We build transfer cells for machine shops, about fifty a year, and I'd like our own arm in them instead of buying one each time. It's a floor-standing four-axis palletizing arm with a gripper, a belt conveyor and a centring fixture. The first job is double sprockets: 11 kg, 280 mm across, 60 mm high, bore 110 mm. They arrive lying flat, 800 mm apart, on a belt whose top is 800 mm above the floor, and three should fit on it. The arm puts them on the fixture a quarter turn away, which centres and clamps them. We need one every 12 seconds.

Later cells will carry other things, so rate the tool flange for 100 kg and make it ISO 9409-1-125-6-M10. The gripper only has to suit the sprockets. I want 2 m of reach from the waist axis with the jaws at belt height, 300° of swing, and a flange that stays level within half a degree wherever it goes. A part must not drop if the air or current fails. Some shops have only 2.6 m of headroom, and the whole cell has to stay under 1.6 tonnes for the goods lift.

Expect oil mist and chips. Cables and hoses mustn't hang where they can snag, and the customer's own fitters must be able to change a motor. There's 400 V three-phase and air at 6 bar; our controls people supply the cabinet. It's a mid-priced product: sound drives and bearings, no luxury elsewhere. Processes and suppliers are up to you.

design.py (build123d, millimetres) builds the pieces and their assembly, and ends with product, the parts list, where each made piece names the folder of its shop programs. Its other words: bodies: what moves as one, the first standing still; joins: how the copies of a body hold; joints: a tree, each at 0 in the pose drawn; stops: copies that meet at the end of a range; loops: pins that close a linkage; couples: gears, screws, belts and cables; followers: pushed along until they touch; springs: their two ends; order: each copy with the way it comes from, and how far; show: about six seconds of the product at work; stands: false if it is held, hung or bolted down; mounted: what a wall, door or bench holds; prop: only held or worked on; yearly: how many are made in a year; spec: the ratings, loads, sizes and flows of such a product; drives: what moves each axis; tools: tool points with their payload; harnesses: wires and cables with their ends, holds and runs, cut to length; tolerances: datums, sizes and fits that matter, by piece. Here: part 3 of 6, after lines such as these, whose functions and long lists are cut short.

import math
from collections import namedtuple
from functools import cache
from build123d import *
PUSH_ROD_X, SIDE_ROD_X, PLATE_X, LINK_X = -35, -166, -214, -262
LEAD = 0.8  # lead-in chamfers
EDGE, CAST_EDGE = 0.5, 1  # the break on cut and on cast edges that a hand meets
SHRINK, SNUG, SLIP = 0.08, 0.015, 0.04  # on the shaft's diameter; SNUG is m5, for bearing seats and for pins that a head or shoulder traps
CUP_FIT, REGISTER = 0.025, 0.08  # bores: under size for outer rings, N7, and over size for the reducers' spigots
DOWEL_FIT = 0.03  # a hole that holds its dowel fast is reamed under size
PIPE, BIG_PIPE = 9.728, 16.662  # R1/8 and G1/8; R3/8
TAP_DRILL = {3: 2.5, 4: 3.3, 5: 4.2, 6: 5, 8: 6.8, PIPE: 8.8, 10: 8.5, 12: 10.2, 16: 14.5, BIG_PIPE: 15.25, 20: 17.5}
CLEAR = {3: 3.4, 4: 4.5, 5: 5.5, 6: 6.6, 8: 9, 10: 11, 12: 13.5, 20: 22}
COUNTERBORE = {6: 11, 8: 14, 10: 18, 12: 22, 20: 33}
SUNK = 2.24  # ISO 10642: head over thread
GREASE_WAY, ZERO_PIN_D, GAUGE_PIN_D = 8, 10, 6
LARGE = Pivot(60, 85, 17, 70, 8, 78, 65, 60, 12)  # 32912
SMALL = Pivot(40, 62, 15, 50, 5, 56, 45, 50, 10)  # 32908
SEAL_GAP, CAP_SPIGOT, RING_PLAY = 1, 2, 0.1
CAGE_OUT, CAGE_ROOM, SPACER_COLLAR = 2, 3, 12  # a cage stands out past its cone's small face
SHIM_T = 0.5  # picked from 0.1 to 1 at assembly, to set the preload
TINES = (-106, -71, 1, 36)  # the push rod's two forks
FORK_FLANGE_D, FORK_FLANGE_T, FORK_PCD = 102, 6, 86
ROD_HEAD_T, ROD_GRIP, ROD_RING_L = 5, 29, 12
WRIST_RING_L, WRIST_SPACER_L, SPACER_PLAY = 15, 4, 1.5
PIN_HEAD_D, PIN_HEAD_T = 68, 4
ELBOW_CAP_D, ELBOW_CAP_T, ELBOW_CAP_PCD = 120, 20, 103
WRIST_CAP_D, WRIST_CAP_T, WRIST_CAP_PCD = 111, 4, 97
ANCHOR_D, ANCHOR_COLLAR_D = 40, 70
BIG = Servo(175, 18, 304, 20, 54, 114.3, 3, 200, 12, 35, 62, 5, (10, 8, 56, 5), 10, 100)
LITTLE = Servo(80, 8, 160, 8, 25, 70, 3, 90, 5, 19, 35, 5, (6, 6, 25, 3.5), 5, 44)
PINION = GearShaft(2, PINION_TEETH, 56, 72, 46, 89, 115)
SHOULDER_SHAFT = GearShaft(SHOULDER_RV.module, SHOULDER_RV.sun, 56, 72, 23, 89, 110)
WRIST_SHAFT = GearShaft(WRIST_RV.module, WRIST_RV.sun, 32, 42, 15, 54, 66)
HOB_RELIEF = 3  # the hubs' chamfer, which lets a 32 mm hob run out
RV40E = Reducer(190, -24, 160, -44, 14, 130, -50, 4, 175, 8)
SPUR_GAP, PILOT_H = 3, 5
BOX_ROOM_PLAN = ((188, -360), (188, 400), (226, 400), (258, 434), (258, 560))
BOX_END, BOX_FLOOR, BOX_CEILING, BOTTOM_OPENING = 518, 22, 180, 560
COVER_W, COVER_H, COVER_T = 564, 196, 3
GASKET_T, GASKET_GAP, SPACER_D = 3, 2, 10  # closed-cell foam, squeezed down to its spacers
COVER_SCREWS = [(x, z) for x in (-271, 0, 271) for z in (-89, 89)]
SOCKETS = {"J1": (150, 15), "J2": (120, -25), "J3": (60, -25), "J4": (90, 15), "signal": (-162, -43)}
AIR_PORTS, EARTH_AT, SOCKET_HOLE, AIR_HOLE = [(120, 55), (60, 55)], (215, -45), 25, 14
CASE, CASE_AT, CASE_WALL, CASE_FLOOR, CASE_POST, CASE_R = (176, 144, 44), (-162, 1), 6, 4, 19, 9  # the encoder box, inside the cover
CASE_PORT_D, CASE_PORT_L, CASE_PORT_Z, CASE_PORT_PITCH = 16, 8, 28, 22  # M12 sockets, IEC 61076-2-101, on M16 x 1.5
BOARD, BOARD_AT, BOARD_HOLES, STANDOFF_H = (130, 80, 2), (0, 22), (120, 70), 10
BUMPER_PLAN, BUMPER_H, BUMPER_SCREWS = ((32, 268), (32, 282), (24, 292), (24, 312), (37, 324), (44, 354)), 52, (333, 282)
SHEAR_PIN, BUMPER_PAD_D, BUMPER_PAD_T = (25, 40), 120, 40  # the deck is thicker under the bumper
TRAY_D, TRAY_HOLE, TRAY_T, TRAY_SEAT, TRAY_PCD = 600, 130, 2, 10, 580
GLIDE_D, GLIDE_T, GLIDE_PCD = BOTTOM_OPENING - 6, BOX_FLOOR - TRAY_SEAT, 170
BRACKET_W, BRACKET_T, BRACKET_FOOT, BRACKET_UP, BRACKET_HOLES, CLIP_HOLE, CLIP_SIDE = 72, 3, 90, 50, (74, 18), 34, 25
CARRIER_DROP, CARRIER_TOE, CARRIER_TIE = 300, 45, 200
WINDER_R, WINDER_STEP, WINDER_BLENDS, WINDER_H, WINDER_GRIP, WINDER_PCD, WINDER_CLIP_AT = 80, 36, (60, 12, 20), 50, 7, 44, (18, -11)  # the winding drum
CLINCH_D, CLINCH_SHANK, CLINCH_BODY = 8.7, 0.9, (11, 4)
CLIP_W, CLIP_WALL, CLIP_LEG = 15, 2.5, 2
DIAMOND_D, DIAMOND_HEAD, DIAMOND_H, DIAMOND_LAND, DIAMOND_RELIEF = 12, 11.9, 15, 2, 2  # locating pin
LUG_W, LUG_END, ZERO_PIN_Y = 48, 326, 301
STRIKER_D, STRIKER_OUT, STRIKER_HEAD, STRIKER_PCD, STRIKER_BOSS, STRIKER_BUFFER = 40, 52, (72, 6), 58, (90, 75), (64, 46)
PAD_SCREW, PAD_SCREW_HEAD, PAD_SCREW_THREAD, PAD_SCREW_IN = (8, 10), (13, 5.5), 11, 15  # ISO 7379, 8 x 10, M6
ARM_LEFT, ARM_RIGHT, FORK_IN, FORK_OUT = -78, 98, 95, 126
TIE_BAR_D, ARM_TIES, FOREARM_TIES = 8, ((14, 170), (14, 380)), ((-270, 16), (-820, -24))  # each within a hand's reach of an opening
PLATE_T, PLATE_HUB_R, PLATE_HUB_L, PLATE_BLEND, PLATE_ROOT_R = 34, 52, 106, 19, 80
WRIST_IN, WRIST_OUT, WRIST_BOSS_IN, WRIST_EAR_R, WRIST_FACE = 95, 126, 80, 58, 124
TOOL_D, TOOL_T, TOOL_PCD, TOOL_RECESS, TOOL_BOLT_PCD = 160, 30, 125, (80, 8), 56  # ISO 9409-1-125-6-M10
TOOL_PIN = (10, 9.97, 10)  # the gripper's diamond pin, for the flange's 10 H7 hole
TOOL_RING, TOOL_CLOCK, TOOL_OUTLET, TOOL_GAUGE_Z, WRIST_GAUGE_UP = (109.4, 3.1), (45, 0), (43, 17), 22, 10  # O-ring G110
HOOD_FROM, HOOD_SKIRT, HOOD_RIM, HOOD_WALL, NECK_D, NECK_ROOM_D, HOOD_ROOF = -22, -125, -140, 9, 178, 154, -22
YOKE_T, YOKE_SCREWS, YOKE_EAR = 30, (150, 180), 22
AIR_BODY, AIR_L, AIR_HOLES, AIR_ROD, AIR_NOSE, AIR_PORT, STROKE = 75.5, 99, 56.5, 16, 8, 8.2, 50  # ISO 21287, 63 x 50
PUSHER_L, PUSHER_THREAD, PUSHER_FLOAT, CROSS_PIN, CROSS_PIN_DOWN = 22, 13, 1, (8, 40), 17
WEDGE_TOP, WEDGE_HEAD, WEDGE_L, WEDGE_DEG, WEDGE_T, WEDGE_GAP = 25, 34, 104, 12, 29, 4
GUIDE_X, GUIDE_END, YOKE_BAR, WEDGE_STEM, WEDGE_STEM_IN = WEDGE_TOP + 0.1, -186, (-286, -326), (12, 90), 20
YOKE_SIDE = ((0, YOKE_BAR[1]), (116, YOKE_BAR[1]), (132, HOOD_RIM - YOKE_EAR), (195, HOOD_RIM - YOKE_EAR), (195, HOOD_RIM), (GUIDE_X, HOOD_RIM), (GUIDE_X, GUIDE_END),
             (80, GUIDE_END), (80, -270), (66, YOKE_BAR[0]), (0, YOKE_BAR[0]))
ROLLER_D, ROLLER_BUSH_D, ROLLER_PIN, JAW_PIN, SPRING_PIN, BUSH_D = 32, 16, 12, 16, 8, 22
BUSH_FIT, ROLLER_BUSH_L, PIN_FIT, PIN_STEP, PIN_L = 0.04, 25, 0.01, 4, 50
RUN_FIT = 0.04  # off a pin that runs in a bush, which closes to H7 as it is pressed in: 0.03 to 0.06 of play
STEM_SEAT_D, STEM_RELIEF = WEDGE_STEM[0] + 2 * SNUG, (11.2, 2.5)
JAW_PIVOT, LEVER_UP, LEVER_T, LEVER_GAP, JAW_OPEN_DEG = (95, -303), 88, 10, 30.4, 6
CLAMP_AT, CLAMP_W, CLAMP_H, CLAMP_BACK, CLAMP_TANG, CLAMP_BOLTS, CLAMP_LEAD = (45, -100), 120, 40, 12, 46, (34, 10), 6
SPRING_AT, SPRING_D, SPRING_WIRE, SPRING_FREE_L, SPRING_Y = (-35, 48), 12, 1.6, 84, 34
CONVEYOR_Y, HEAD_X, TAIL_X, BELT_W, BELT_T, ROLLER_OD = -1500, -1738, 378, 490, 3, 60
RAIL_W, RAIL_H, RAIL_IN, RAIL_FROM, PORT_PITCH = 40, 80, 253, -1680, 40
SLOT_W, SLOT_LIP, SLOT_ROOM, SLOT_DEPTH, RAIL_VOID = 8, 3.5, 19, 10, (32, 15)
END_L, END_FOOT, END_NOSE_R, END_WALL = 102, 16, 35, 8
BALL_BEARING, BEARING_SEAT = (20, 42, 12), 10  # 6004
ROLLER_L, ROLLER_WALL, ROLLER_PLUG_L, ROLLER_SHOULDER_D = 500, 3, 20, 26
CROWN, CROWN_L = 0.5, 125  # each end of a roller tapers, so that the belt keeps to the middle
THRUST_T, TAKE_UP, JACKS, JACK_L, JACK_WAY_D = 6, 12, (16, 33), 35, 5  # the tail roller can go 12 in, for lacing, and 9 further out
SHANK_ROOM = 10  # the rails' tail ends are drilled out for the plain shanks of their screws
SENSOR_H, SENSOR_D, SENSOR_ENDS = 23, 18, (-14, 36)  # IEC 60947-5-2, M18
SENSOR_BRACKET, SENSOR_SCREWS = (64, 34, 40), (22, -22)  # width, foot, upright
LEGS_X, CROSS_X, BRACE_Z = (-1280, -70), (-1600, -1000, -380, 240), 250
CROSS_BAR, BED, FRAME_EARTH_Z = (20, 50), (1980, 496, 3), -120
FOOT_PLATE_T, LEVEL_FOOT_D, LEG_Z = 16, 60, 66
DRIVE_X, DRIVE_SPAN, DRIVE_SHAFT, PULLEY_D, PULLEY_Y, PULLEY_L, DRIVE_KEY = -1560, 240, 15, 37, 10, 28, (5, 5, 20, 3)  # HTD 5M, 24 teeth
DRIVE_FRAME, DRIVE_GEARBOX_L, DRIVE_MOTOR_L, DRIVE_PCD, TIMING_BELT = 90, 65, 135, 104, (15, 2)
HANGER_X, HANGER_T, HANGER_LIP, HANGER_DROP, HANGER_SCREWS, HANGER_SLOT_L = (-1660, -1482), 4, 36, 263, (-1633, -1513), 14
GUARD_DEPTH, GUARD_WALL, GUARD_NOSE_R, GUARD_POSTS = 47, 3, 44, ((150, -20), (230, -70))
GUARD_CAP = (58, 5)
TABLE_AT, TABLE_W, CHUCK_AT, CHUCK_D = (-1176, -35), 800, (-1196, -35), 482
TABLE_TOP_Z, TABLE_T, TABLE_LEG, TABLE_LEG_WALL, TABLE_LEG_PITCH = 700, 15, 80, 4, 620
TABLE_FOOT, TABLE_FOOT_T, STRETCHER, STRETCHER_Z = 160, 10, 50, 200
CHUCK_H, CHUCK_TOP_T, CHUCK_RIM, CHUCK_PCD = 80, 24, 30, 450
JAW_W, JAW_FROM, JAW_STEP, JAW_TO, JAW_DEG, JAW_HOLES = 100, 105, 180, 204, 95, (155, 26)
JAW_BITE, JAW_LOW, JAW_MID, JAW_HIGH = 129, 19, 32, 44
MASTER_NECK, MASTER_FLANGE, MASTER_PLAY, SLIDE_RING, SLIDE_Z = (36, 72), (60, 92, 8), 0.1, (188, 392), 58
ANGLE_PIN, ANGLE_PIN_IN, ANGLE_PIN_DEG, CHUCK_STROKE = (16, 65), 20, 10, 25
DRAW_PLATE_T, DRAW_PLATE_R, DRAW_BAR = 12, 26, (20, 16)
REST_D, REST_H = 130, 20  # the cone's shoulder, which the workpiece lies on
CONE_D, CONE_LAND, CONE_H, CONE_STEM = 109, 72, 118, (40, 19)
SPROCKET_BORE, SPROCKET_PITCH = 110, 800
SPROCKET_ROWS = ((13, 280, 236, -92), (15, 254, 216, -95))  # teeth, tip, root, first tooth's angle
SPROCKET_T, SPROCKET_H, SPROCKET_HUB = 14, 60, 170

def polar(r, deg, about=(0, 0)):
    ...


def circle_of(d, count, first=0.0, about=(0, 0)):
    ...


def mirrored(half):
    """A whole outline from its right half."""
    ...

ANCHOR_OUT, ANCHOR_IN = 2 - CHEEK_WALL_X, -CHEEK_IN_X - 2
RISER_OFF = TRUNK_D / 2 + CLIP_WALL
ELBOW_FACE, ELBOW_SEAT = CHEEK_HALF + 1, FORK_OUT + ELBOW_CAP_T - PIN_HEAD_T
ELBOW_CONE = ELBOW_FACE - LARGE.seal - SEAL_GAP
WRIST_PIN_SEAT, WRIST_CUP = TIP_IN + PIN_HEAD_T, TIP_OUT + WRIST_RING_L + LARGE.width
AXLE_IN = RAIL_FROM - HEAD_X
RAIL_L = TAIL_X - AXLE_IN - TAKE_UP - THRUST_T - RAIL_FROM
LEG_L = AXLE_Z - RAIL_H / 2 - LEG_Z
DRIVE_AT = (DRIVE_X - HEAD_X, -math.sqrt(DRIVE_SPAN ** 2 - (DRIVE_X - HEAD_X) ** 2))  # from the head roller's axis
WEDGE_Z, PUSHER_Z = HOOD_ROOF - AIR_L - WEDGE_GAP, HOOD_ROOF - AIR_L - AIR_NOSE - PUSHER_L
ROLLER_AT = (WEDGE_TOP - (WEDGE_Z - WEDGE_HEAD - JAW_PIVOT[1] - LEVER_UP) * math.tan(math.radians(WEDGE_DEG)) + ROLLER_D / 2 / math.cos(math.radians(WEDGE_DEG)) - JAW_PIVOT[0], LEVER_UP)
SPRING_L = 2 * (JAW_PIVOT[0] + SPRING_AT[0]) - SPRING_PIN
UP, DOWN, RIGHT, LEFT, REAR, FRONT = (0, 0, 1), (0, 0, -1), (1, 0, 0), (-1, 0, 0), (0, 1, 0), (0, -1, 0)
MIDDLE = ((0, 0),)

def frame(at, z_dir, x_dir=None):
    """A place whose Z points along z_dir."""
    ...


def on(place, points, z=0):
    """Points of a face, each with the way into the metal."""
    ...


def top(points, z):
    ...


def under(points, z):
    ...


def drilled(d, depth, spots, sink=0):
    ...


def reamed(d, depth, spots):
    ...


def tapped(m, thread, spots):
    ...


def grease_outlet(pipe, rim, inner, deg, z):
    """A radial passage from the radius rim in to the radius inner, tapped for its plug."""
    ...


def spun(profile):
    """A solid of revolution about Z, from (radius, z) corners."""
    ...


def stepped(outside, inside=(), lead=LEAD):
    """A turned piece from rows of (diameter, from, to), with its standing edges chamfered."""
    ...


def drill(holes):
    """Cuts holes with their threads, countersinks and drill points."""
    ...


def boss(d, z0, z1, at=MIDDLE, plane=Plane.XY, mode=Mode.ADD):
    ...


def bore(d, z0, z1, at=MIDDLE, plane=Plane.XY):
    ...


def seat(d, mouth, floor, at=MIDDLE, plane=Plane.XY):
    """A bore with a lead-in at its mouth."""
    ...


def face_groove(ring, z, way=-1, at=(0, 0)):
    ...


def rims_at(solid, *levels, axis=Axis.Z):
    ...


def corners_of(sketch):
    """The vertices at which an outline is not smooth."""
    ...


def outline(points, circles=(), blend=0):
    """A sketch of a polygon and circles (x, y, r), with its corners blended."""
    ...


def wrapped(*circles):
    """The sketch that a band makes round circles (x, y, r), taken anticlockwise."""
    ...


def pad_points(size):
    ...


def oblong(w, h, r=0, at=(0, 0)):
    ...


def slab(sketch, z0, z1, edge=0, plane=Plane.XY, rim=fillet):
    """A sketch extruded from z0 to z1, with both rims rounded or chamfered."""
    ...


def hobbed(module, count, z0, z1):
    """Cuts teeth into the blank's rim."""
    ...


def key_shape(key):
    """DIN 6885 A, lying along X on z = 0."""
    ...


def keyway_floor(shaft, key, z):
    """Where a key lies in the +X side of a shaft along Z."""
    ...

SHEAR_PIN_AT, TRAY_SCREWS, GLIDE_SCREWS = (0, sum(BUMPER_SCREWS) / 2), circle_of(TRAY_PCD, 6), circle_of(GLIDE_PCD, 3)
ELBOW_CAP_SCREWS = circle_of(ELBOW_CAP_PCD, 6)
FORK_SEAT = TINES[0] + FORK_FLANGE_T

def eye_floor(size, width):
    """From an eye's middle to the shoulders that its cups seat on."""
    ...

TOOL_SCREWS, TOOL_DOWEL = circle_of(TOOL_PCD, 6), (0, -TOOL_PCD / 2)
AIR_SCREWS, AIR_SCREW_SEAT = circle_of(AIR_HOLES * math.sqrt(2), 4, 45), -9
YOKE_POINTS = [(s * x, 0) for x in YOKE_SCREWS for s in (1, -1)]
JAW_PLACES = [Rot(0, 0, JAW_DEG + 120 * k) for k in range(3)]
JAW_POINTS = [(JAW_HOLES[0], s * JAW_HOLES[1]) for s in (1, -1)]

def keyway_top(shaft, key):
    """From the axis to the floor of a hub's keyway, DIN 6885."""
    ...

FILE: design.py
@cache
def gear_shaft_blank(g, motor):
    relief, r = motor.shaft_l + 4, g.hub / 2
    with BuildPart() as blank:
        add(stepped([(g.hub, motor.collar, g.hub_end), (g.neck, g.hub_end, g.start), (g.module * (g.teeth + 2), g.start, g.end)],
                    [(motor.shaft, motor.collar, motor.shaft_l), (2 * keyway_top(motor.shaft, motor.key) + 0.4, motor.shaft_l, relief), (CLEAR[motor.end_screw], relief, g.end)], 0.5))
        if g is not PINION:
            add(spun([(r - HOB_RELIEF - 1, g.hub_end + 1), (r + 1, g.hub_end - HOB_RELIEF - 1), (r + 1, g.hub_end + 1)]), mode=Mode.SUBTRACT)
    return blank.part


@cache
def make_gear_shaft(g, motor):
    with BuildPart() as shaft:
        add(gear_shaft_blank(g, motor))
        hobbed(g.module, g.teeth, g.start, g.end)
        with Locations((0, 0, motor.collar)):
            Box(keyway_top(motor.shaft, motor.key), motor.key[0], motor.shaft_l - motor.collar, align=(Align.MIN, Align.CENTER, Align.MIN), mode=Mode.SUBTRACT)
    return shaft.part


def make_waist_pinion():
    return make_gear_shaft(PINION, BIG)


def make_shoulder_gear_shaft():
    return make_gear_shaft(SHOULDER_SHAFT, BIG)


def make_wrist_gear_shaft():
    return make_gear_shaft(WRIST_SHAFT, LITTLE)


BUMPER_POINTS, BUMPER_GRIP = [(0, y - ZERO_PIN_Y) for y in BUMPER_SCREWS], 37
BUMPER_PIN_HOLES = reamed(ZERO_PIN_D, 14, top(MIDDLE, BUMPER_H)) + reamed(SHEAR_PIN[0], SHEAR_PIN[1] / 2 + 2, under([(0, SHEAR_PIN_AT[1] - ZERO_PIN_Y)], 0))
STRIKER_POINTS = circle_of(STRIKER_PCD, 2)
STRIKER_HOLES = drilled(CLEAR[6], STRIKER_HEAD[1] + 1, top(STRIKER_POINTS, STRIKER_HEAD[1]))


def bumper_plan():
    return outline(mirrored([(x, y - ZERO_PIN_Y) for x, y in BUMPER_PLAN]), blend=8.5)


@cache
def make_bumper():
    with BuildPart() as bumper:
        extrude(bumper_plan(), BUMPER_H, dir=UP)
        bore(CLEAR[12], 0, BUMPER_H, BUMPER_POINTS)
        bore(COUNTERBORE[12], BUMPER_GRIP, BUMPER_H, BUMPER_POINTS)
        drill(BUMPER_PIN_HOLES)
    return bumper.part


def striker_blank():
    return stepped([(STRIKER_D - SLIP, -STRIKER_BOSS[1] - STRIKER_OUT, 0), (STRIKER_HEAD[0], 0, STRIKER_HEAD[1])])


@cache
def make_striker():
    """The waist's stop pin. Its buffer takes a slow overrun. At full speed, load and reach the soft pin bends at about 100 kN,
    takes up 1000 J in 10 mm, and is then renewed; the bumper's dowel bears three times that force."""
    with BuildPart() as striker:
        add(striker_blank())
        drill(STRIKER_HOLES)
    return striker.part


@cache
def make_striker_buffer():
    d, length = STRIKER_BUFFER
    return stepped([(d, 0, length)], [(STRIKER_D, 0, length)], 0)


@cache
def make_stop_pad(size):
    with BuildPart() as pad:
        extrude(oblong(*size[:2]), size[2])
        bore(CLEAR[PAD_SCREW[0]], 0, size[2], pad_points(size))
        bore(COUNTERBORE[PAD_SCREW[0]], PAD_SCREW[1], size[2], pad_points(size))
    return pad.part


# ======== Pivot shafts, rings and caps

def cone_span(size, width):
    """Over the backs of an eye's two cones."""
    return width - 2 * (size.seal + SEAL_GAP)


def end_thread(size, z, way):
    return tapped(size.screw, 2 * size.screw + 2, [((0, 0, z), (0, 0, way))])


SHORT_OF_CAP = CAP_SPIGOT + 1
FORK_CONE = PUSH_ROD_X - cone_span(LARGE, LARGE.eye) / 2
FORK_CAP = TINES[3] - LARGE.seal - SEAL_GAP
FORK_PIN_L = FORK_CAP - SHORT_OF_CAP - FORK_SEAT
ROD_PIN_L = ROD_GRIP + ROD_RING_L + cone_span(SMALL, SMALL.eye) - SHORT_OF_CAP
PLATE_CONES = [PLATE_X + s * cone_span(LARGE, PLATE_HUB_L) / 2 for s in (1, -1)]
ELBOW_SHAFT_L = ELBOW_SEAT - PLATE_CONES[1] - SHORT_OF_CAP
ANCHOR_STEM = ANCHOR_IN - ANCHOR_OUT - SHORT_OF_CAP
ANCHOR_CONE = ANCHOR_OUT - LINK_X - cone_span(SMALL, SMALL.eye) / 2
ANCHOR_L = ANCHOR_CONE + cone_span(SMALL, SMALL.eye) - SHORT_OF_CAP
FORK_PIN_THREAD, ROD_PIN_THREAD, ELBOW_SHAFT_THREAD = end_thread(LARGE, -FORK_PIN_L, 1), end_thread(SMALL, -ROD_PIN_L, 1), end_thread(LARGE, -ELBOW_SHAFT_L, 1)
ANCHOR_THREADS = end_thread(SMALL, -ANCHOR_STEM, 1) + end_thread(SMALL, ANCHOR_L, -1)
WRIST_PIN_L = WRIST_CUP + WRIST_SPACER_L - WRIST_PIN_SEAT - SHORT_OF_CAP
WRIST_PIN_THREAD = end_thread(LARGE, -WRIST_PIN_L, 1)
FORK_PIN_HOLES = drilled(CLEAR[6], FORK_FLANGE_T + 1, top(circle_of(FORK_PCD, 4, 45), FORK_FLANGE_T), SUNK * 6)
WRIST_CAP_SCREW_HOLES = drilled(CLEAR[5], WRIST_CAP_T + 1, top(circle_of(WRIST_CAP_PCD, 6), WRIST_CAP_T), SUNK * 5)
ELBOW_CAP_GRIP = 13


def fork_pin_blank():
    step = FORK_SEAT - FORK_CONE
    return stepped([(LARGE.bore + SNUG, -FORK_PIN_L, step), (LARGE.track + SNUG, step, 0), (FORK_FLANGE_D, 0, FORK_FLANGE_T)])


def rod_pin_blank():
    return stepped([(SMALL.bore + SNUG, -ROD_PIN_L, 0), (SMALL.track, 0, ROD_HEAD_T)])


def headed_pin_blank(length):
    """Ground to h5, so that it is pushed in by hand; its clamp cap then locks the cones."""
    return stepped([(LARGE.bore, -length, 0), (PIN_HEAD_D, 0, PIN_HEAD_T)])


def anchor_shaft_blank():
    track = ANCHOR_CONE - ROD_RING_L
    return stepped([(ANCHOR_D, -ANCHOR_STEM, 0), (ANCHOR_COLLAR_D, 0, track), (SMALL.track, track, ANCHOR_CONE), (SMALL.bore + SNUG, ANCHOR_CONE, ANCHOR_L)])


def elbow_cap_blank():
    """A flanged bush that carries the elbow shaft in a tine of the main arm."""
    spigot, sunk = FORK_IN - FORK_OUT, ELBOW_SEAT - FORK_OUT
    return stepped([(LARGE.outer, spigot, 0), (ELBOW_CAP_D, 0, ELBOW_CAP_T)], [(LARGE.bore, spigot, sunk), (LARGE.track + 0.5, sunk, ELBOW_CAP_T)])


def wrist_cap_blank():
    spigot, r, rim = WRIST_CUP + SHIM_T - WRIST_FACE, (LARGE.outer - SLIP) / 2, WRIST_CAP_D / 2
    floor = spigot + WRIST_SPACER_L + LARGE.seal + SEAL_GAP + 2
    return spun([(0, floor), (LARGE.shoulder / 2, floor), (LARGE.shoulder / 2, spigot), (r - LEAD, spigot), (r, spigot + LEAD), (r, 0), (rim, 0), (rim, WRIST_CAP_T - 0.4), (rim - 0.4, WRIST_CAP_T), (0, WRIST_CAP_T)])


@cache
def make_fork_pin():
    with BuildPart() as pin:
        add(fork_pin_blank())
        drill(FORK_PIN_THREAD + FORK_PIN_HOLES)
    return pin.part


@cache
def make_rod_pin():
    with BuildPart() as pin:
        add(rod_pin_blank())
        drill(ROD_PIN_THREAD)
    return pin.part

@cache
def make_elbow_shaft():
    with BuildPart() as shaft:
        add(headed_pin_blank(ELBOW_SHAFT_L))
        drill(ELBOW_SHAFT_THREAD)
    return shaft.part


@cache
def make_anchor_shaft():
    with BuildPart() as shaft:
        add(anchor_shaft_blank())
        drill(ANCHOR_THREADS)
    return shaft.part


@cache
def make_wrist_pin():
    with BuildPart() as pin:
        add(headed_pin_blank(WRIST_PIN_L))
        drill(WRIST_PIN_THREAD)
    return pin.part


@cache
def make_elbow_cap():
    with BuildPart() as cap:
        add(elbow_cap_blank())
        bore(CLEAR[6], 0, ELBOW_CAP_T, ELBOW_CAP_SCREWS)
        bore(COUNTERBORE[6], ELBOW_CAP_GRIP, ELBOW_CAP_T, ELBOW_CAP_SCREWS)
    return cap.part


@cache
def make_wrist_cap():
    with BuildPart() as cap:
        add(wrist_cap_blank())
        drill(WRIST_CAP_SCREW_HOLES)
    return cap.part


@cache
def make_clamp_cap(size):
    """It clamps a pivot's cones, and the outer seal runs on its rim."""
    t, r, spigot, hole, head = size.seal + SEAL_GAP, (size.track - SLIP) / 2, size.bore / 2 - 0.1, CLEAR[size.screw] / 2, SUNK * size.screw / 2
    return spun([(hole, -CAP_SPIGOT), (spigot - 0.5, -CAP_SPIGOT), (spigot, 0.5 - CAP_SPIGOT), (spigot, 0), (r - LEAD, 0), (r, LEAD), (r, t - 0.5), (r - 0.5, t), (head, t), (hole, t - head + hole)])


@cache
def make_pivot_ring(size, length, spacer=False):
    """A spacer's ends keep inside the cages. Its collar centres it in the eye's bore, so that the pin finds it."""
    rows, collar = [(size.abutment if spacer else size.track - SLIP, 0, length)], min(SPACER_COLLAR, length - 2 * CAGE_ROOM)
    if spacer and collar > 0:
        low, high = (length - collar) / 2, (length + collar) / 2
        rows = [(size.abutment, 0, low), (size.shoulder - SPACER_PLAY, low, high), (size.abutment, high, length)]
    return stepped(rows, [(size.bore + RING_PLAY, 0, length)], 0.3 if spacer else 0.5)


PIVOT_RINGS = {  # seal tracks, and the spacers that set the cones' preload
    "Rod seal ring": (SMALL, ROD_RING_L),
    "Elbow seal ring": (LARGE, FORK_IN - ELBOW_CONE),
    "Wrist seal ring": (LARGE, WRIST_RING_L),
    "Elbow sleeve": (LARGE, -ELBOW_SEAT - PLATE_CONES[0]),
    "Fork sleeve": (LARGE, FORK_CAP - FORK_CONE - cone_span(LARGE, LARGE.eye)),
    "Rod cone spacer": (SMALL, 2 * eye_floor(SMALL, SMALL.eye), True),
    "Push rod cone spacer": (LARGE, 2 * eye_floor(LARGE, LARGE.eye), True),
    "Plate cone spacer": (LARGE, 2 * eye_floor(LARGE, PLATE_HUB_L), True),
    "Elbow cone spacer": (LARGE, 2 * eye_floor(LARGE, 2 * ELBOW_FACE), True),
    "Wrist cone spacer": (LARGE, WRIST_SPACER_L, True),
}


@cache
def make_preload_shim():
    return stepped([(LARGE.outer - 0.4, 0, SHIM_T)], [(LARGE.shoulder - 1, 0, SHIM_T)], 0)


@cache
def make_tie_bar(length):
    with BuildPart() as bar:
        boss(TIE_BAR_D, -length, 0)
    return bar.part


# ======== Tool flange and gripper

TOOL_BOLTS, TOOL_BOLT_SEAT = circle_of(TOOL_BOLT_PCD, 8, 22.5), 19
TOOL_OUTLET_HOLE = grease_outlet(PIPE, TOOL_D / 2, TOOL_OUTLET[0], 90, TOOL_OUTLET[1])
TOOL_FLANGE_HOLES = [
    *tapped(10, 20, under(TOOL_SCREWS, 0)),
    *reamed(TOOL_PIN[0], TOOL_PIN[2] + 1, under([TOOL_DOWEL], 0)),
    *reamed(DIAMOND_D, DIAMOND_H + 1, top([TOOL_CLOCK], TOOL_T)),
    *reamed(GAUGE_PIN_D, 10, [((0, -TOOL_D / 2, TOOL_GAUGE_Z), REAR)]),
    *TOOL_OUTLET_HOLE,
    *drilled(GREASE_WAY, TOOL_T - TOOL_OUTLET[1], top([(0, TOOL_OUTLET[0])], TOOL_T)),
]


def tool_flange_blank():
    """It has no bore: it shuts the wrist's gear case from below."""
    with BuildPart() as blank:
        add(stepped([(TOOL_D, 0, TOOL_T + PILOT_H)]))
        seat(TOOL_RECESS[0], 0, TOOL_RECESS[1])
        seat(RV40E.carrier_d, TOOL_T + PILOT_H, TOOL_T)
    return blank.part


@cache
def make_tool_flange():
    with BuildPart() as flange:
        add(tool_flange_blank())
        face_groove(TOOL_RING, TOOL_T)
        bore(CLEAR[10], 0, TOOL_T, TOOL_BOLTS)
        bore(COUNTERBORE[10], 0, TOOL_BOLT_SEAT, TOOL_BOLTS)
        drill(TOOL_FLANGE_HOLES)
    return flange.part


YOKE_HOLES = [
    *reamed(BUSH_D, YOKE_T + 2, top([JAW_PIVOT, (-JAW_PIVOT[0], JAW_PIVOT[1])], YOKE_T / 2)),
    *reamed(ROLLER_BUSH_D, YOKE_BAR[0] - YOKE_BAR[1] + 2, [((0, YOKE_BAR[1], 0), REAR)]),
    *drilled(CLEAR[10], YOKE_EAR + 1, [((x, HOOD_RIM, 0), FRONT) for x, _ in YOKE_POINTS]),
]


def yoke_side():
    """It guides the wedge above and below the rollers: the head between two cheeks, and the stem in a bush."""
    with BuildSketch() as side:
        add(outline(mirrored(YOKE_SIDE)))
        fillet([v for v in corners_of(side) if abs(v.X) > GUIDE_X + 1], 9)
        fillet(corners_of(side), 2)
    return side.sketch


@cache
def make_yoke():
    with BuildPart() as yoke:
        extrude(yoke_side(), YOKE_T / 2, both=True)
        chamfer(rims_at(yoke, YOKE_T / 2, -YOKE_T / 2), EDGE)
        drill(YOKE_HOLES)
    return yoke.part


PUSHER_RELIEF = (7.7, 3)
PUSHER_HOLE = drilled(CROSS_PIN[0] + PUSHER_FLOAT, AIR_ROD + 1, [((AIR_ROD / 2, 0, WEDGE_Z - CROSS_PIN_DOWN - PUSHER_Z), LEFT)])


def stud_rows(z):
    """An M10 stud with its relief, standing on z."""
    neck, run = PUSHER_RELIEF
    return [(neck, z, z + run), (10, z + run, z + PUSHER_THREAD)]


def wedge_push_rod_blank():
    """It is set in the piston rod with thread lock, and floats on the wedge's cross pin, so no side load reaches the cylinder."""
    return stepped([(AIR_ROD, 0, PUSHER_L), *stud_rows(PUSHER_L)])


@cache
def make_wedge_push_rod():
    with BuildPart() as rod:
        add(wedge_push_rod_blank())
        drill(PUSHER_HOLE)
    return rod.part


WEDGE_HOLES = [
    *drilled(AIR_ROD + 2 * PUSHER_FLOAT, WEDGE_Z - PUSHER_Z + 2, [((0, 0, 0), FRONT)]),
    *reamed(CROSS_PIN[0] - DOWEL_FIT, 2 * WEDGE_TOP + 2, [((WEDGE_TOP, -CROSS_PIN_DOWN, 0), LEFT)]),
    *reamed(WEDGE_STEM[0], WEDGE_STEM_IN + 1, [((0, -WEDGE_L, 0), REAR)]),
]


def wedge_side():
    return outline(mirrored([(WEDGE_TOP - (WEDGE_L - WEDGE_HEAD) * math.tan(math.radians(WEDGE_DEG)), -WEDGE_L), (WEDGE_TOP, -WEDGE_HEAD), (WEDGE_TOP, 0)]), blend=2)


@cache
def make_wedge():
    with BuildPart() as wedge:
        extrude(wedge_side(), WEDGE_T / 2, both=True)
        drill(WEDGE_HOLES)
    return wedge.part


def wedge_stem_blank(d):
    (neck, run), length = STEM_RELIEF, WEDGE_STEM[1]
    return stepped([(STEM_SEAT_D, 0, WEDGE_STEM_IN), (neck, WEDGE_STEM_IN, WEDGE_STEM_IN + run), (d, WEDGE_STEM_IN + run, length)])


@cache
def make_wedge_stem():
    """Its short end is pressed into the wedge, and the rest slides in the yoke's bush."""
    return wedge_stem_blank(WEDGE_STEM[0] - RUN_FIT)


WORK_R = SPROCKET_ROWS[0][1] / 2
CLAMP_PLACE = Rot(0, 0, JAW_OPEN_DEG) * Pos(*CLAMP_AT)  # on the lever; square to the work when the jaw has closed
CLAMP_POINTS = [tuple((CLAMP_PLACE * Pos(CLAMP_BOLTS[0], s * CLAMP_BOLTS[1])).position)[:2] for s in (1, -1)]
LEVER_PINS = ((JAW_PIN - PIN_STEP, (0, 0)), (ROLLER_PIN - PIN_STEP, ROLLER_AT), (SPRING_PIN, SPRING_AT))
LEVER_HOLES = [*[h for d, at in LEVER_PINS for h in reamed(d, LEVER_T + 2, top([at], LEVER_T))], *drilled(CLEAR[8], LEVER_T + 1, top(CLAMP_POINTS, LEVER_T))]
CLAMP_HOLES = drilled(CLEAR[8], LEVER_GAP + 1, [((CLAMP_BOLTS[0], LEVER_GAP / 2, s * CLAMP_BOLTS[1]), FRONT) for s in (1, -1)])


def lever_side():
    knee, hub = (*tuple((CLAMP_PLACE * Pos(CLAMP_BOLTS[0], 62)).position)[:2], 17), (0, 0, 25)
    with BuildSketch() as side:
        add([wrapped(hub, (*ROLLER_AT, 14)), wrapped(hub, knee), wrapped(knee, (*CLAMP_POINTS[1], 10))])
        fillet(corners_of(side), 10)
    return side.sketch


@cache
def make_jaw_lever():
    with BuildPart() as lever:
        extrude(lever_side(), LEVER_T, dir=UP)
        drill(LEVER_HOLES)
    return lever.part


def clamp_plate_plan():
    half = [(-CLAMP_W / 4, CLAMP_W / 2), (CLAMP_BACK, CLAMP_W / 2), (CLAMP_BACK, LEVER_GAP / 2), (CLAMP_TANG, LEVER_GAP / 2)]
    with BuildSketch() as plan:
        add(outline([*half, *[(x, -y) for x, y in half[::-1]]]))
        with Locations(Pos(-WORK_R, 0) * Rot(0, 0, 180)):
            Circle(WORK_R, mode=Mode.SUBTRACT)
        fillet(corners_of(plan), 6.5)
    return plan.sketch


@cache
def make_clamp_plate():
    with BuildPart() as plate:
        extrude(clamp_plate_plan(), CLAMP_H / 2, both=True)
        lead_in = spun([(0, 0), (WORK_R + CLAMP_LEAD, 0), (WORK_R - 1, CLAMP_LEAD + 1), (0, CLAMP_LEAD + 1)])
        add(Pos(-WORK_R, 0, -CLAMP_H / 2) * Rot(0, 0, 180) * lead_in, mode=Mode.SUBTRACT)
        drill(CLAMP_HOLES)
    return plate.part


@cache
def make_wedge_roller():
    return stepped([(ROLLER_D, -WEDGE_T / 2, WEDGE_T / 2)], [(ROLLER_BUSH_D, -WEDGE_T / 2, WEDGE_T / 2)])


@cache
def make_shouldered_pin(d):
    """Its shoulders trap it between a jaw's two levers."""
    neck = d - PIN_STEP + PIN_FIT
    return stepped([(neck, -PIN_L / 2, -LEVER_GAP / 2), (d - RUN_FIT, -LEVER_GAP / 2, LEVER_GAP / 2), (neck, LEVER_GAP / 2, PIN_L / 2)], lead=0.3)


@cache
def make_return_spring():
    return stepped([(SPRING_D, 0, SPRING_L)], [(SPRING_D - 2 * SPRING_WIRE, 0, SPRING_L)], 0)


# ======== Sheet metal and the encoder board

BOARD_POINTS = [(sx * BOARD_HOLES[0] / 2, sy * BOARD_HOLES[1] / 2) for sx in (1, -1) for sy in (1, -1)]
STANDOFF_POINTS = [(BOARD_AT[0] + x, BOARD_AT[1] + y) for x, y in BOARD_POINTS]
STANDOFF_D, CELL_AT, CELL_PEGS = 4.2, (-24, 24), ((2.75, 6), (49.25, -6))
BRACKET_POINTS = [(BRACKET_HOLES[0], s * BRACKET_HOLES[1]) for s in (1, -1)]
CASE_SCREW_POINTS = [(sx * (CASE[0] / 2 - CASE_R), sy * (CASE[1] / 2 - CASE_R)) for sx in (1, -1) for sy in (1, -1)]
CASE_INLET = (SOCKETS["signal"][0] - CASE_AT[0], SOCKETS["signal"][1] - CASE_AT[1])
CASE_PORTS = {name: frame((CASE[0] / 2, (k - 2) * CASE_PORT_PITCH, CASE_PORT_Z), RIGHT) for k, name in enumerate(("J1", "J3", "J4", "J2", "switch"))}
CASE_HOLES = [*tapped(6, 13, top(CASE_SCREW_POINTS, CASE[2])), *tapped(4, 11, under(CASE_SCREW_POINTS, 0)),
              *tapped(CASE_PORT_D, CASE_PORT_L + 1, [spot for place in CASE_PORTS.values() for spot in on(place, MIDDLE)])]
COVER_SUNK_HOLES = drilled(CLEAR[4], COVER_T + 1, under([(CASE_AT[0] + x, CASE_AT[1] + y) for x, y in CASE_SCREW_POINTS], 0), SUNK * 4)


def base_cover_flat():
    with BuildSketch() as flat:
        RectangleRounded(COVER_W, COVER_H, 6)
        for d, points in ((CLEAR[6], [*COVER_SCREWS, EARTH_AT]), (SOCKET_HOLE + 0.4, SOCKETS.values()), (AIR_HOLE + 0.4, AIR_PORTS)):
            with Locations(*points):
                Circle(d / 2, mode=Mode.SUBTRACT)
    return flat.sketch


@cache
def make_base_cover():
    with BuildPart() as cover:
        extrude(base_cover_flat(), COVER_T)
        chamfer(rims_at(cover, 0, COVER_T), EDGE)
        drill(COVER_SUNK_HOLES)
    return cover.part


def case_plan():
    return oblong(*CASE[:2], CASE_R)


def case_room():
    x, y, post_x, post_y = (size / 2 - inset for inset in (CASE_WALL, CASE_POST) for size in CASE[:2])
    return outline(mirrored([(post_x, -y), (post_x, -post_y), (x, -post_y), (x, post_y), (post_x, post_y), (post_x, y)]), blend=6.4)


@cache
def make_encoder_box():
    """It seals the board off from the base's open room. Its floor lies bare on the earthed cover, and the cables' screens end all round in its sockets."""
    with BuildPart() as box:
        extrude(case_plan(), CASE[2])
        add(slab(case_room(), CASE_FLOOR, CASE[2]), mode=Mode.SUBTRACT)
        bore(SOCKET_HOLE + 0.4, 0, CASE_FLOOR, [CASE_INLET])
        bore(STANDOFF_D, 0, CASE_FLOOR, STANDOFF_POINTS)
        drill(CASE_HOLES)
    return box.part


@cache
def make_encoder_box_gasket():
    with BuildPart() as gasket:
        extrude(case_plan(), GASKET_T)
        extrude(case_room(), GASKET_T, dir=UP, mode=Mode.SUBTRACT)
        bore(SPACER_D, 0, GASKET_T, CASE_SCREW_POINTS)
    return gasket.part


@cache
def make_encoder_box_lid():
    with BuildPart() as lid:
        extrude(case_plan(), COVER_T)
        bore(CLEAR[6], 0, COVER_T, CASE_SCREW_POINTS)
    return lid.part


@cache
def make_cable_tray():
    with BuildPart() as tray:
        boss(TRAY_D, 0, TRAY_T)
        bore(TRAY_HOLE, 0, TRAY_T)
        bore(CLEAR[6], 0, TRAY_T, TRAY_SCREWS + GLIDE_SCREWS)
    return tray.part


GLIDE_HOLES = tapped(6, GLIDE_T + 2, under(GLIDE_SCREWS, 0))


@cache
def make_glide_plate():
    """The waist's cable spiral slides on it, dry and level with the base's floor. What falls down the sleeve drops through its middle."""
    with BuildPart() as plate:
        boss(GLIDE_D, 0, GLIDE_T)
        bore(TRAY_HOLE, 0, GLIDE_T)
        drill(GLIDE_HOLES)
    return plate.part


@cache
def make_cover_gasket():
    with BuildPart() as gasket:
        extrude(oblong(COVER_W, COVER_H, 6), GASKET_T)
        extrude(oblong(2 * BOX_ROOM_PLAN[-1][0], BOX_CEILING - BOX_FLOOR + 2, 6), GASKET_T, mode=Mode.SUBTRACT)
        bore(SPACER_D, 0, GASKET_T, COVER_SCREWS)
    return gasket.part


def angle_section(long, short, t):
    """Bent sheet with its outside corner on the origin, and one thickness of radius inside."""
    with BuildSketch() as section:
        Polygon((0, 0), (long, 0), (long, t), (t, t), (t, short), (0, short), align=None)
        for corner in (t, 0):
            fillet(section.vertices().sort_by_distance((corner, corner))[0], 2 * t - corner)
    return section.sketch


@cache
def make_cable_bracket():
    with BuildPart() as bracket:
        extrude(Plane.XZ * angle_section(BRACKET_FOOT, BRACKET_UP, BRACKET_T), BRACKET_W / 2, both=True)
        bore(CLEAR[6], 0, BRACKET_T, BRACKET_POINTS)
        bore(CLINCH_D, 0, BRACKET_T, [(CLIP_SIDE, CLIP_HOLE)], Plane.YZ)
    return bracket.part


@cache
def make_cable_carrier():
    """It hangs from the turntable down through the sleeve and carries the winding drum, so that the riser turns as a whole and is not twisted."""
    reach = (CARRIER_DROP + BRACKET_T) / 2
    with BuildSketch(Plane.XZ) as section:
        add(Pos(0, BRACKET_T) * Rot(0, 0, -90) * angle_section(reach, BRACKET_FOOT, BRACKET_T))
        add(Pos(BRACKET_T, -CARRIER_DROP) * Rot(0, 0, 90) * angle_section(reach, CARRIER_TOE, BRACKET_T))
    with BuildPart() as carrier:
        extrude(section.sketch, BRACKET_W / 2, both=True)
        bore(CLEAR[6], 0, BRACKET_T, BRACKET_POINTS)
        bore(CLEAR[6], 0, BRACKET_T, [(y, -CARRIER_TIE) for _, y in WINDER_SCREWS], Plane.YZ)
        bore(CLINCH_D, -CARRIER_DROP, BRACKET_T - CARRIER_DROP, [(-RISER_OFF, y) for _, y in WINDER_SCREWS])
    return carrier.part


WINDER_SCREWS = circle_of(WINDER_PCD, 2, 90)
WINDER_CLIP = frame((WINDER_CLIP_AT[0], CLIP_WALL - WINDER_R, WINDER_CLIP_AT[1]), FRONT, UP)
WINDER_HOLES = drilled(CLEAR[8], WINDER_GRIP + 1, top(WINDER_SCREWS, 0)) + tapped(6, 16, on(WINDER_CLIP, MIDDLE))


def winder_plan():
    """A snail that grows by one bundle in a turn, so that the next turn passes smoothly outside the clip. The clip's seat is sunk by its wall."""
    seat_y = CLIP_WALL - WINDER_R
    with BuildSketch() as plan:
        with Locations((WINDER_STEP / 2, 0)):
            Circle(WINDER_R + WINDER_STEP / 2)
        split(bisect_by=Plane.ZX)
        Circle(WINDER_R)
        Rectangle(WINDER_R, WINDER_R, align=(Align.MIN, Align.MAX))
        for corner, r in zip(((WINDER_R, -WINDER_R), (WINDER_R, 0), (WINDER_R + WINDER_STEP, 0)), WINDER_BLENDS):
            fillet(plan.vertices().sort_by_distance(corner)[0], r)
        add(oblong(WINDER_R, 30, 14, (WINDER_R / 2 - 5, seat_y - 15)), mode=Mode.SUBTRACT)
    return plan.sketch


@cache
def make_winding_drum():
    """The waist's cable spiral winds on its rim, which keeps the motor cables to eight diameters of radius."""
    with BuildPart() as drum:
        add(slab(winder_plan(), -WINDER_H, 0))
        bore(COUNTERBORE[10], -WINDER_H, -WINDER_GRIP, WINDER_SCREWS)
        drill(WINDER_HOLES)
    return drum.part


@cache
def make_encoder_board():
    with BuildPart() as board:
        extrude(oblong(*BOARD[:2]), BOARD[2])
        bore(3.2, 0, BOARD[2], BOARD_POINTS)
        bore(2.65, 0, BOARD[2], [(CELL_AT[0] + x, CELL_AT[1] + y) for x, y in CELL_PEGS])
    return board.part


# ======== Conveyor

PORTS = [(0, s * PORT_PITCH / 2) for s in (1, -1)]


def profile_section():
    """Slotted profile 40 x 80, slot 8."""
    slot = outline(mirrored([(SLOT_W / 2, 1), (SLOT_W / 2, -SLOT_LIP), (SLOT_ROOM / 2, -SLOT_LIP), (SLOT_ROOM / 2, 2.5 - SLOT_DEPTH), (SLOT_ROOM / 2 - 2.5, -SLOT_DEPTH)]))
    places = [Rot(0, 0, a) * Pos(0, RAIL_H / 2) for a in (0, 180)] + [Pos(*p) * Rot(0, 0, a) * Pos(0, RAIL_W / 2) for p in PORTS for a in (90, 270)]
    with BuildSketch() as section:
        RectangleRounded(RAIL_W, RAIL_H, 4)
        add([place * slot for place in places], mode=Mode.SUBTRACT)
        Rectangle(*RAIL_VOID, mode=Mode.SUBTRACT)
        with Locations(*PORTS):
            Circle(TAP_DRILL[8] / 2, mode=Mode.SUBTRACT)
    return section.sketch


def profile_holes(length, cross, thread):
    """Tapped ends, and holes for the screws of cross bars; +X is the outer side."""
    spots = [((RAIL_W / 2, 0, z), LEFT) for z in cross]
    return [*tapped(8, thread, top(PORTS, length) + under(PORTS, 0)), *drilled(COUNTERBORE[8], 6, spots, COUNTERBORE[8] + 2 * EDGE), *drilled(CLEAR[8], RAIL_W + 1, spots)]


LEG_SCREW_Z = [x + s * PORT_PITCH / 2 - RAIL_FROM for x in LEGS_X for s in (1, -1)]
RAIL_HOLES = [*drilled(CLEAR[8], SHANK_ROOM, top(PORTS, RAIL_L)), *profile_holes(RAIL_L - SHANK_ROOM, [x - RAIL_FROM for x in CROSS_X], 35),
              *drilled(COUNTERBORE[8], 5, [((0, s * RAIL_H / 2, z), (0, -s, 0)) for z in LEG_SCREW_Z for s in (1, -1)], COUNTERBORE[8] + 2 * EDGE),
              *drilled(CLEAR[8], RAIL_H, [((0, RAIL_H / 2, z), FRONT) for z in LEG_SCREW_Z])]
LEG_HOLES = profile_holes(LEG_L, [BRACE_Z - LEG_Z], 27)
BED_SCREW_Y = (-200, 200)
FRAME_EARTH = (0, ROLLER_OD / 2 - BED[2], FRAME_EARTH_Z)
CROSS_BAR_HOLES = [*tapped(8, 24, top(MIDDLE, RAIL_IN) + under(MIDDLE, -RAIL_IN)), *tapped(4, 12, [((0, ROLLER_OD / 2 - BED[2], z), FRONT) for z in BED_SCREW_Y]), *tapped(6, 13, [(FRAME_EARTH, FRONT)])]
BED_X = RAIL_FROM + RAIL_L / 2
BED_HOLES = drilled(CLEAR[4], BED[2] + 1, top([(x - BED_X, y) for x in CROSS_X for y in BED_SCREW_Y], BED[2]), SUNK * 4)
FOOT_PLATE_HOLE, FOOT_PLATE_GRIP = tapped(12, FOOT_PLATE_T + 4, top(MIDDLE, FOOT_PLATE_T)), 7
END_SCREWS = [(y, RAIL_W / 2) for _, y in PORTS]
END_RELIEF_D, END_THROUGH_D = 34, 22
JACK_SPOTS = [((AXLE_IN, 0, z), LEFT) for z in JACKS]
JACK_HOLES = [*tapped(8, JACK_L + 4, JACK_SPOTS), *drilled(JACK_WAY_D, AXLE_IN - 8, JACK_SPOTS), *drilled(JACK_WAY_D, END_L - AXLE_IN - 8, [((AXLE_IN - END_L, 0, z), RIGHT) for z in JACKS])]


@cache
def make_rail():
    with BuildPart() as rail:
        extrude(profile_section(), RAIL_L)
        drill(RAIL_HOLES)
    return rail.part


@cache
def make_leg():
    with BuildPart() as leg:
        extrude(profile_section(), LEG_L)
        drill(LEG_HOLES)
    return leg.part


@cache
def make_cross_bar():
    with BuildPart() as bar:
        extrude(oblong(*CROSS_BAR, at=(0, (ROLLER_OD - CROSS_BAR[1]) / 2 - BED[2])), RAIL_IN, both=True)
        drill(CROSS_BAR_HOLES)
    return bar.part


@cache
def make_slider_bed():
    with BuildPart() as bed:
        extrude(oblong(*BED[:2], 10), BED[2])
        drill(BED_HOLES)
    return bed.part


@cache
def make_foot_plate():
    with BuildPart() as plate:
        extrude(oblong(RAIL_W, RAIL_H), FOOT_PLATE_T)
        bore(CLEAR[8], 0, FOOT_PLATE_T, PORTS)
        bore(COUNTERBORE[8], FOOT_PLATE_GRIP, FOOT_PLATE_T, PORTS)
        drill(FOOT_PLATE_HOLE)
    return plate.part


def end_bracket_sides():
    """The outline of the inner wall, and that of the slimmer body outside it."""
    nose, foot, h = AXLE_IN - END_L + END_NOSE_R, AXLE_IN - END_FOOT, RAIL_H / 2
    wall = wrapped((nose, 0, END_NOSE_R), (foot - 6, 6 - h, 6), (AXLE_IN - 1, 1 - h, 1), (AXLE_IN - 1, h - 1, 1), (foot - 6, h - 6, 6))
    with BuildSketch() as body:
        add(wall)
        with Locations(*[(foot - END_L / 2, s * (END_NOSE_R + 0.5 + RAIL_W / 2)) for s in (1, -1)]):
            RectangleRounded(END_L, RAIL_W, 6.5, mode=Mode.SUBTRACT)
    return wall, body.sketch


@cache
def make_end_bracket():
    wall, body = end_bracket_sides()
    with BuildPart() as bracket:
        extrude(wall, END_WALL, dir=UP)
        extrude(body, RAIL_W, dir=UP)
        seat(BALL_BEARING[1] - CUP_FIT, 0, BEARING_SEAT)
        bore(END_RELIEF_D, 0, BEARING_SEAT + 1)
        bore(END_THROUGH_D, 0, RAIL_W)
        bore(COUNTERBORE[8], -END_L, AXLE_IN - END_FOOT, END_SCREWS, Plane.YZ)
        bore(CLEAR[8], 0, AXLE_IN, END_SCREWS, Plane.YZ)
        drill(JACK_HOLES)
    return bracket.part


@cache
def make_thrust_plate():
    """A tail bracket's two jack screws bear on it: they set the belt's tension and tracking, and the bracket's screws lock them."""
    with BuildPart() as plate:
        extrude(oblong(RAIL_W, RAIL_H, 4), THRUST_T)
        bore(CLEAR[8], 0, THRUST_T, PORTS)
    return plate.part


SENSOR_POINTS = [(RAIL_W / 2, y) for y in SENSOR_SCREWS]


@cache
def make_sensor_bracket():
    width, foot, upright = SENSOR_BRACKET
    with BuildPart() as bracket:
        extrude(Plane.XZ * angle_section(foot, upright, BRACKET_T), width / 2, both=True)
        bore(CLEAR[6], 0, BRACKET_T, SENSOR_POINTS)
        bore(SENSOR_D + 0.5, 0, BRACKET_T, [(0, SENSOR_H)], Plane.YZ)
    return bracket.part


@cache
def make_roller_tube():
    half = [(ROLLER_OD / 2, ROLLER_L / 2 - CROWN_L), (ROLLER_OD / 2 - CROWN, ROLLER_L / 2), (ROLLER_OD / 2 - ROLLER_WALL, ROLLER_L / 2)]
    return spun([*half, *[(r, -z) for r, z in half[::-1]]])


JOURNAL_TO = RAIL_IN + BEARING_SEAT - ROLLER_L / 2
PULLEY_FROM = RAIL_IN + RAIL_W + PULLEY_Y - ROLLER_L / 2
STUB_ROWS = [(ROLLER_OD - 2 * ROLLER_WALL - 0.1, -ROLLER_PLUG_L, 0), (ROLLER_SHOULDER_D, 0, JOURNAL_TO - BALL_BEARING[2]), (BALL_BEARING[0] + 0.01, JOURNAL_TO - BALL_BEARING[2], JOURNAL_TO)]
STUB_KEY, PULLEY_KEY = (keyway_floor(DRIVE_SHAFT, DRIVE_KEY, z + PULLEY_L / 2) for z in (PULLEY_FROM, PULLEY_Y))


@cache
def make_roller_stub():
    return stepped(STUB_ROWS, lead=0.5)


def drive_stub_blank():
    return stepped([*STUB_ROWS, (BALL_BEARING[0] - 2, JOURNAL_TO, PULLEY_FROM), (DRIVE_SHAFT - SLIP, PULLEY_FROM, PULLEY_FROM + PULLEY_L)], lead=0.5)


@cache
def make_drive_stub():
    with BuildPart() as stub:
        add(drive_stub_blank())
        add(STUB_KEY * key_shape(DRIVE_KEY), mode=Mode.SUBTRACT)
    return stub.part


HANGER_FROM, HANGER_TO = (x - HEAD_X for x in HANGER_X)
DRIVE_SCREWS = circle_of(DRIVE_PCD, 4, 45, DRIVE_AT)
HANGER_HOLES = tapped(4, HANGER_T + 2, top(GUARD_POSTS, HANGER_T))
DRIVE_BOSS_D, GUARD_GRIP, GUARD_WELL_D = 34, 11, 10
HANGER_GUSSET = ((HANGER_FROM, -28), (-28, -28), (-28, -33), (HANGER_FROM, -154))  # closes the guard's back


def hanger_slot(x, y):
    with BuildSketch() as slot:
        with Locations((x, y)):
            SlotOverall(HANGER_SLOT_L, CLEAR[6], rotation=90)
    return slot.sketch


@cache
def make_motor_hanger():
    lip = RAIL_H / 2 + HANGER_T
    with BuildPart() as hanger:
        extrude(Plane(origin=(HANGER_FROM, lip, HANGER_T), x_dir=FRONT, z_dir=RIGHT) * angle_section(HANGER_DROP, HANGER_LIP + HANGER_T, HANGER_T), HANGER_TO - HANGER_FROM, dir=RIGHT)
        extrude(outline(HANGER_GUSSET), HANGER_T, dir=UP)
        bore(DRIVE_BOSS_D + 1, 0, HANGER_T, [DRIVE_AT])
        bore(CLEAR[6], 0, HANGER_T, DRIVE_SCREWS)
        add([slab(hanger_slot(x - HEAD_X, -RAIL_W / 2), -lip, 0, plane=Plane.XZ) for x in HANGER_SCREWS], mode=Mode.SUBTRACT)
        drill(HANGER_HOLES)
    return hanger.part

@cache
def make_belt_guard():
    r = 10
    corners = [(0, 0, GUARD_NOSE_R), (DRIVE_AT[0] - 20, DRIVE_AT[1] - 8, 50), (HANGER_TO - r, GUARD_NOSE_R - HANGER_DROP + r, r), (HANGER_TO - r, GUARD_NOSE_R - r, r)]
    with BuildPart() as guard:
        extrude(Pos(0, 0, HANGER_T) * wrapped(*corners), GUARD_DEPTH - HANGER_T, dir=UP)
        fillet(guard.edges().group_by(Axis.Z)[-1], GUARD_WALL)
        boss(GUARD_CAP[0], GUARD_DEPTH, GUARD_DEPTH + GUARD_CAP[1])
        fillet(guard.edges().group_by(Axis.Z)[-1], GUARD_WALL)
        bore(GUARD_CAP[0] - 2 * GUARD_WALL, 0, GUARD_DEPTH + GUARD_CAP[1] - GUARD_WALL)
        extrude(wrapped(*[(x, y, size - GUARD_WALL) for x, y, size in corners]), GUARD_DEPTH - GUARD_WALL, dir=UP, mode=Mode.SUBTRACT)
        boss(GUARD_WELL_D + 2 * GUARD_WALL, HANGER_T, GUARD_DEPTH, GUARD_POSTS)
        bore(GUARD_WELL_D, HANGER_T + GUARD_GRIP, GUARD_DEPTH, GUARD_POSTS)
        bore(CLEAR[4] + 0.3, 0, GUARD_DEPTH, GUARD_POSTS)
    return guard.part


# ======== Fixture

CHUCK_OFFSET = (CHUCK_AT[0] - TABLE_AT[0], CHUCK_AT[1] - TABLE_AT[1])
TABLE_LEG_L, STRETCHER_L = TABLE_TOP_Z - TABLE_T - TABLE_FOOT_T, TABLE_LEG_PITCH - TABLE_LEG
STRETCHER_VENT = tapped(6, TABLE_LEG_WALL + 2, [((0, -STRETCHER / 2, STRETCHER_L / 2), REAR)])  # one takes the hoses' clip afterwards
TABLE_TOP_HOLES = tapped(6, TABLE_T + 2, under([(CHUCK_OFFSET[0] + x, CHUCK_OFFSET[1] + y) for x, y in AIR_SCREWS], 0))
JAW_GRIP = 12
MASTER_FOOT = SLIDE_Z - MASTER_PLAY - MASTER_FLANGE[2]
DRAW_BAR_Z = AIR_NOSE + CHUCK_STROKE - TABLE_T
DRAW_PLATE_Z = DRAW_BAR_Z + DRAW_BAR[1]
ANGLE_PIN_PLACE = Pos(JAW_HOLES[0], 0, MASTER_FOOT) * Rot(0, 180 - ANGLE_PIN_DEG, 0)  # it points down and outward
ANGLE_PIN_R = JAW_HOLES[0] + (MASTER_FOOT - DRAW_PLATE_Z - DRAW_PLATE_T / 2) * math.tan(math.radians(ANGLE_PIN_DEG))
MASTER_HOLES = [*tapped(10, 20, top(JAW_POINTS, CHUCK_H)), *reamed(ANGLE_PIN[0] - DOWEL_FIT, ANGLE_PIN_IN + 3, on(ANGLE_PIN_PLACE, MIDDLE, 2))]
DRAW_PLATE_HOLES = [*tapped(10, DRAW_PLATE_T + 3, under(MIDDLE, 0)),
                    *reamed(ANGLE_PIN[0] + 0.1, 2 * DRAW_PLATE_T, [spot for place in JAW_PLACES for spot in on(Pos(0, 0, -DRAW_PLATE_Z) * place * ANGLE_PIN_PLACE, MIDDLE, MASTER_FOOT - DRAW_PLATE_Z + 2)])]
CHUCK_BOLTS, CHUCK_BOLT_HOLE = circle_of(CHUCK_PCD, 4, 0, CHUCK_OFFSET), CLEAR[12] + 1.5
TOMMY_HOLE = drilled(6, DRAW_BAR[0] + 1, [((0, DRAW_BAR[0] / 2, DRAW_BAR[1] / 2), FRONT)])


def table_plan():
    return oblong(TABLE_W, TABLE_W, 3)


@cache
def make_table_top():
    with BuildPart() as plate:
        extrude(table_plan(), TABLE_T)
        chamfer(rims_at(plate, 0, TABLE_T), EDGE)
        bore(CHUCK_BOLT_HOLE, 0, TABLE_T, CHUCK_BOLTS)
        bore(DRAW_BAR[0] + 10, 0, TABLE_T, [CHUCK_OFFSET])
        drill(TABLE_TOP_HOLES)
    return plate.part


@cache
def make_box_tube(size, length, holes=()):
    with BuildPart() as tube:
        with BuildSketch():
            RectangleRounded(size, size, 2 * TABLE_LEG_WALL)
            RectangleRounded(size - 2 * TABLE_LEG_WALL, size - 2 * TABLE_LEG_WALL, TABLE_LEG_WALL, mode=Mode.SUBTRACT)
        extrude(amount=length)
        if holes:
            drill(holes)
    return tube.part


@cache
def make_table_foot():
    with BuildPart() as foot:
        extrude(oblong(TABLE_FOOT, TABLE_FOOT, 10), TABLE_FOOT_T)
        bore(14, 0, TABLE_FOOT_T, [(0, 0), *circle_of(TABLE_FOOT + 10, 4, 45)])
    return foot.part


@cache
def make_fixture_jaw():
    """A stepped top jaw; its middle step closes on the workpiece's lower row of teeth."""
    with BuildPart() as jaw:
        for start, height in ((JAW_FROM, JAW_LOW), (JAW_BITE, JAW_MID), (JAW_STEP, JAW_HIGH)):
            extrude(oblong(JAW_TO - start, JAW_W, at=((JAW_TO + start) / 2, 0)), height)
        bore(CLEAR[10], 0, JAW_MID, JAW_POINTS)
        bore(COUNTERBORE[10], JAW_GRIP, JAW_MID, JAW_POINTS)
    return jaw.part


def master_jaw_plans():
    """Its flange, which runs under the chuck's face, and its neck."""
    at = (JAW_HOLES[0], 0)
    return oblong(*MASTER_FLANGE[:2], 6, at), oblong(MASTER_NECK[0], MASTER_NECK[1] - MASTER_PLAY, 9, at)


@cache
def make_master_jaw():
    flange, neck = master_jaw_plans()
    with BuildPart() as jaw:
        add([slab(flange, MASTER_FOOT, MASTER_FOOT + MASTER_FLANGE[2]), slab(neck, MASTER_FOOT, CHUCK_H)])
        drill(MASTER_HOLES)
    return jaw.part


def draw_plate_plan():
    return wrapped(*[(*at, DRAW_PLATE_R) for at in circle_of(2 * round(ANGLE_PIN_R), 3, JAW_DEG)])


@cache
def make_draw_plate():
    """Pulled down, it slides along the three slanted pins and draws all jaws in alike."""
    with BuildPart() as plate:
        extrude(draw_plate_plan(), DRAW_PLATE_T, dir=UP)
        drill(DRAW_PLATE_HOLES)
    return plate.part


def draw_bar_blank():
    d, length = DRAW_BAR
    return stepped([*[(size, -z1, -z0) for size, z0, z1 in stud_rows(0)[::-1]], (d, 0, length), *stud_rows(length)])


@cache
def make_draw_bar():
    with BuildPart() as bar:
        add(draw_bar_blank())
        drill(TOMMY_HOLE)
    return bar.part


CONE_THREAD = end_thread(SMALL, -CONE_STEM[1], 1)


def centring_cone_blank():
    r, depth = CONE_STEM[0] / 2 - SLIP, CONE_STEM[1]
    return spun([(0, -depth), (r - LEAD, -depth), (r, LEAD - depth), (r, 0), (REST_D / 2 - EDGE, 0), (REST_D / 2, EDGE), (REST_D / 2, REST_H - EDGE), (REST_D / 2 - EDGE, REST_H),
                 (CONE_D / 2, REST_H), (CONE_D / 2, CONE_LAND), (3, CONE_H), (0, CONE_H)])


@cache
def make_centring_cone():
    """It leads the workpiece in by its bore, and carries it."""
    with BuildPart() as cone:
        add(centring_cone_blank())
        drill(CONE_THREAD)
    return cone.part


@cache
def make_sprocket():
    """The workpiece: a double chain wheel."""
    with BuildPart() as wheel:
        boss(SPROCKET_HUB, 0, SPROCKET_H)
        for (count, tip, root, first), z in zip(SPROCKET_ROWS, (SPROCKET_H - SPROCKET_T, 0)):
            step, flank = 360 / count, 0.7 * root / 2 + 0.3 * tip / 2
            with BuildSketch(Plane.XY.offset(z)):
                with BuildLine():
                    for a in (first + step * k for k in range(count)):
                        Polyline(polar(flank, a - 0.32 * step), polar(tip / 2, a - 0.13 * step), polar(tip / 2, a + 0.13 * step), polar(flank, a + 0.32 * step))
                        ThreePointArc(polar(flank, a + 0.32 * step), polar(root / 2, a + step / 2), polar(flank, a + 0.68 * step))
                make_face()
            extrude(amount=SPROCKET_T)
        seat(SPROCKET_BORE, SPROCKET_H, 0)
    return wheel.part
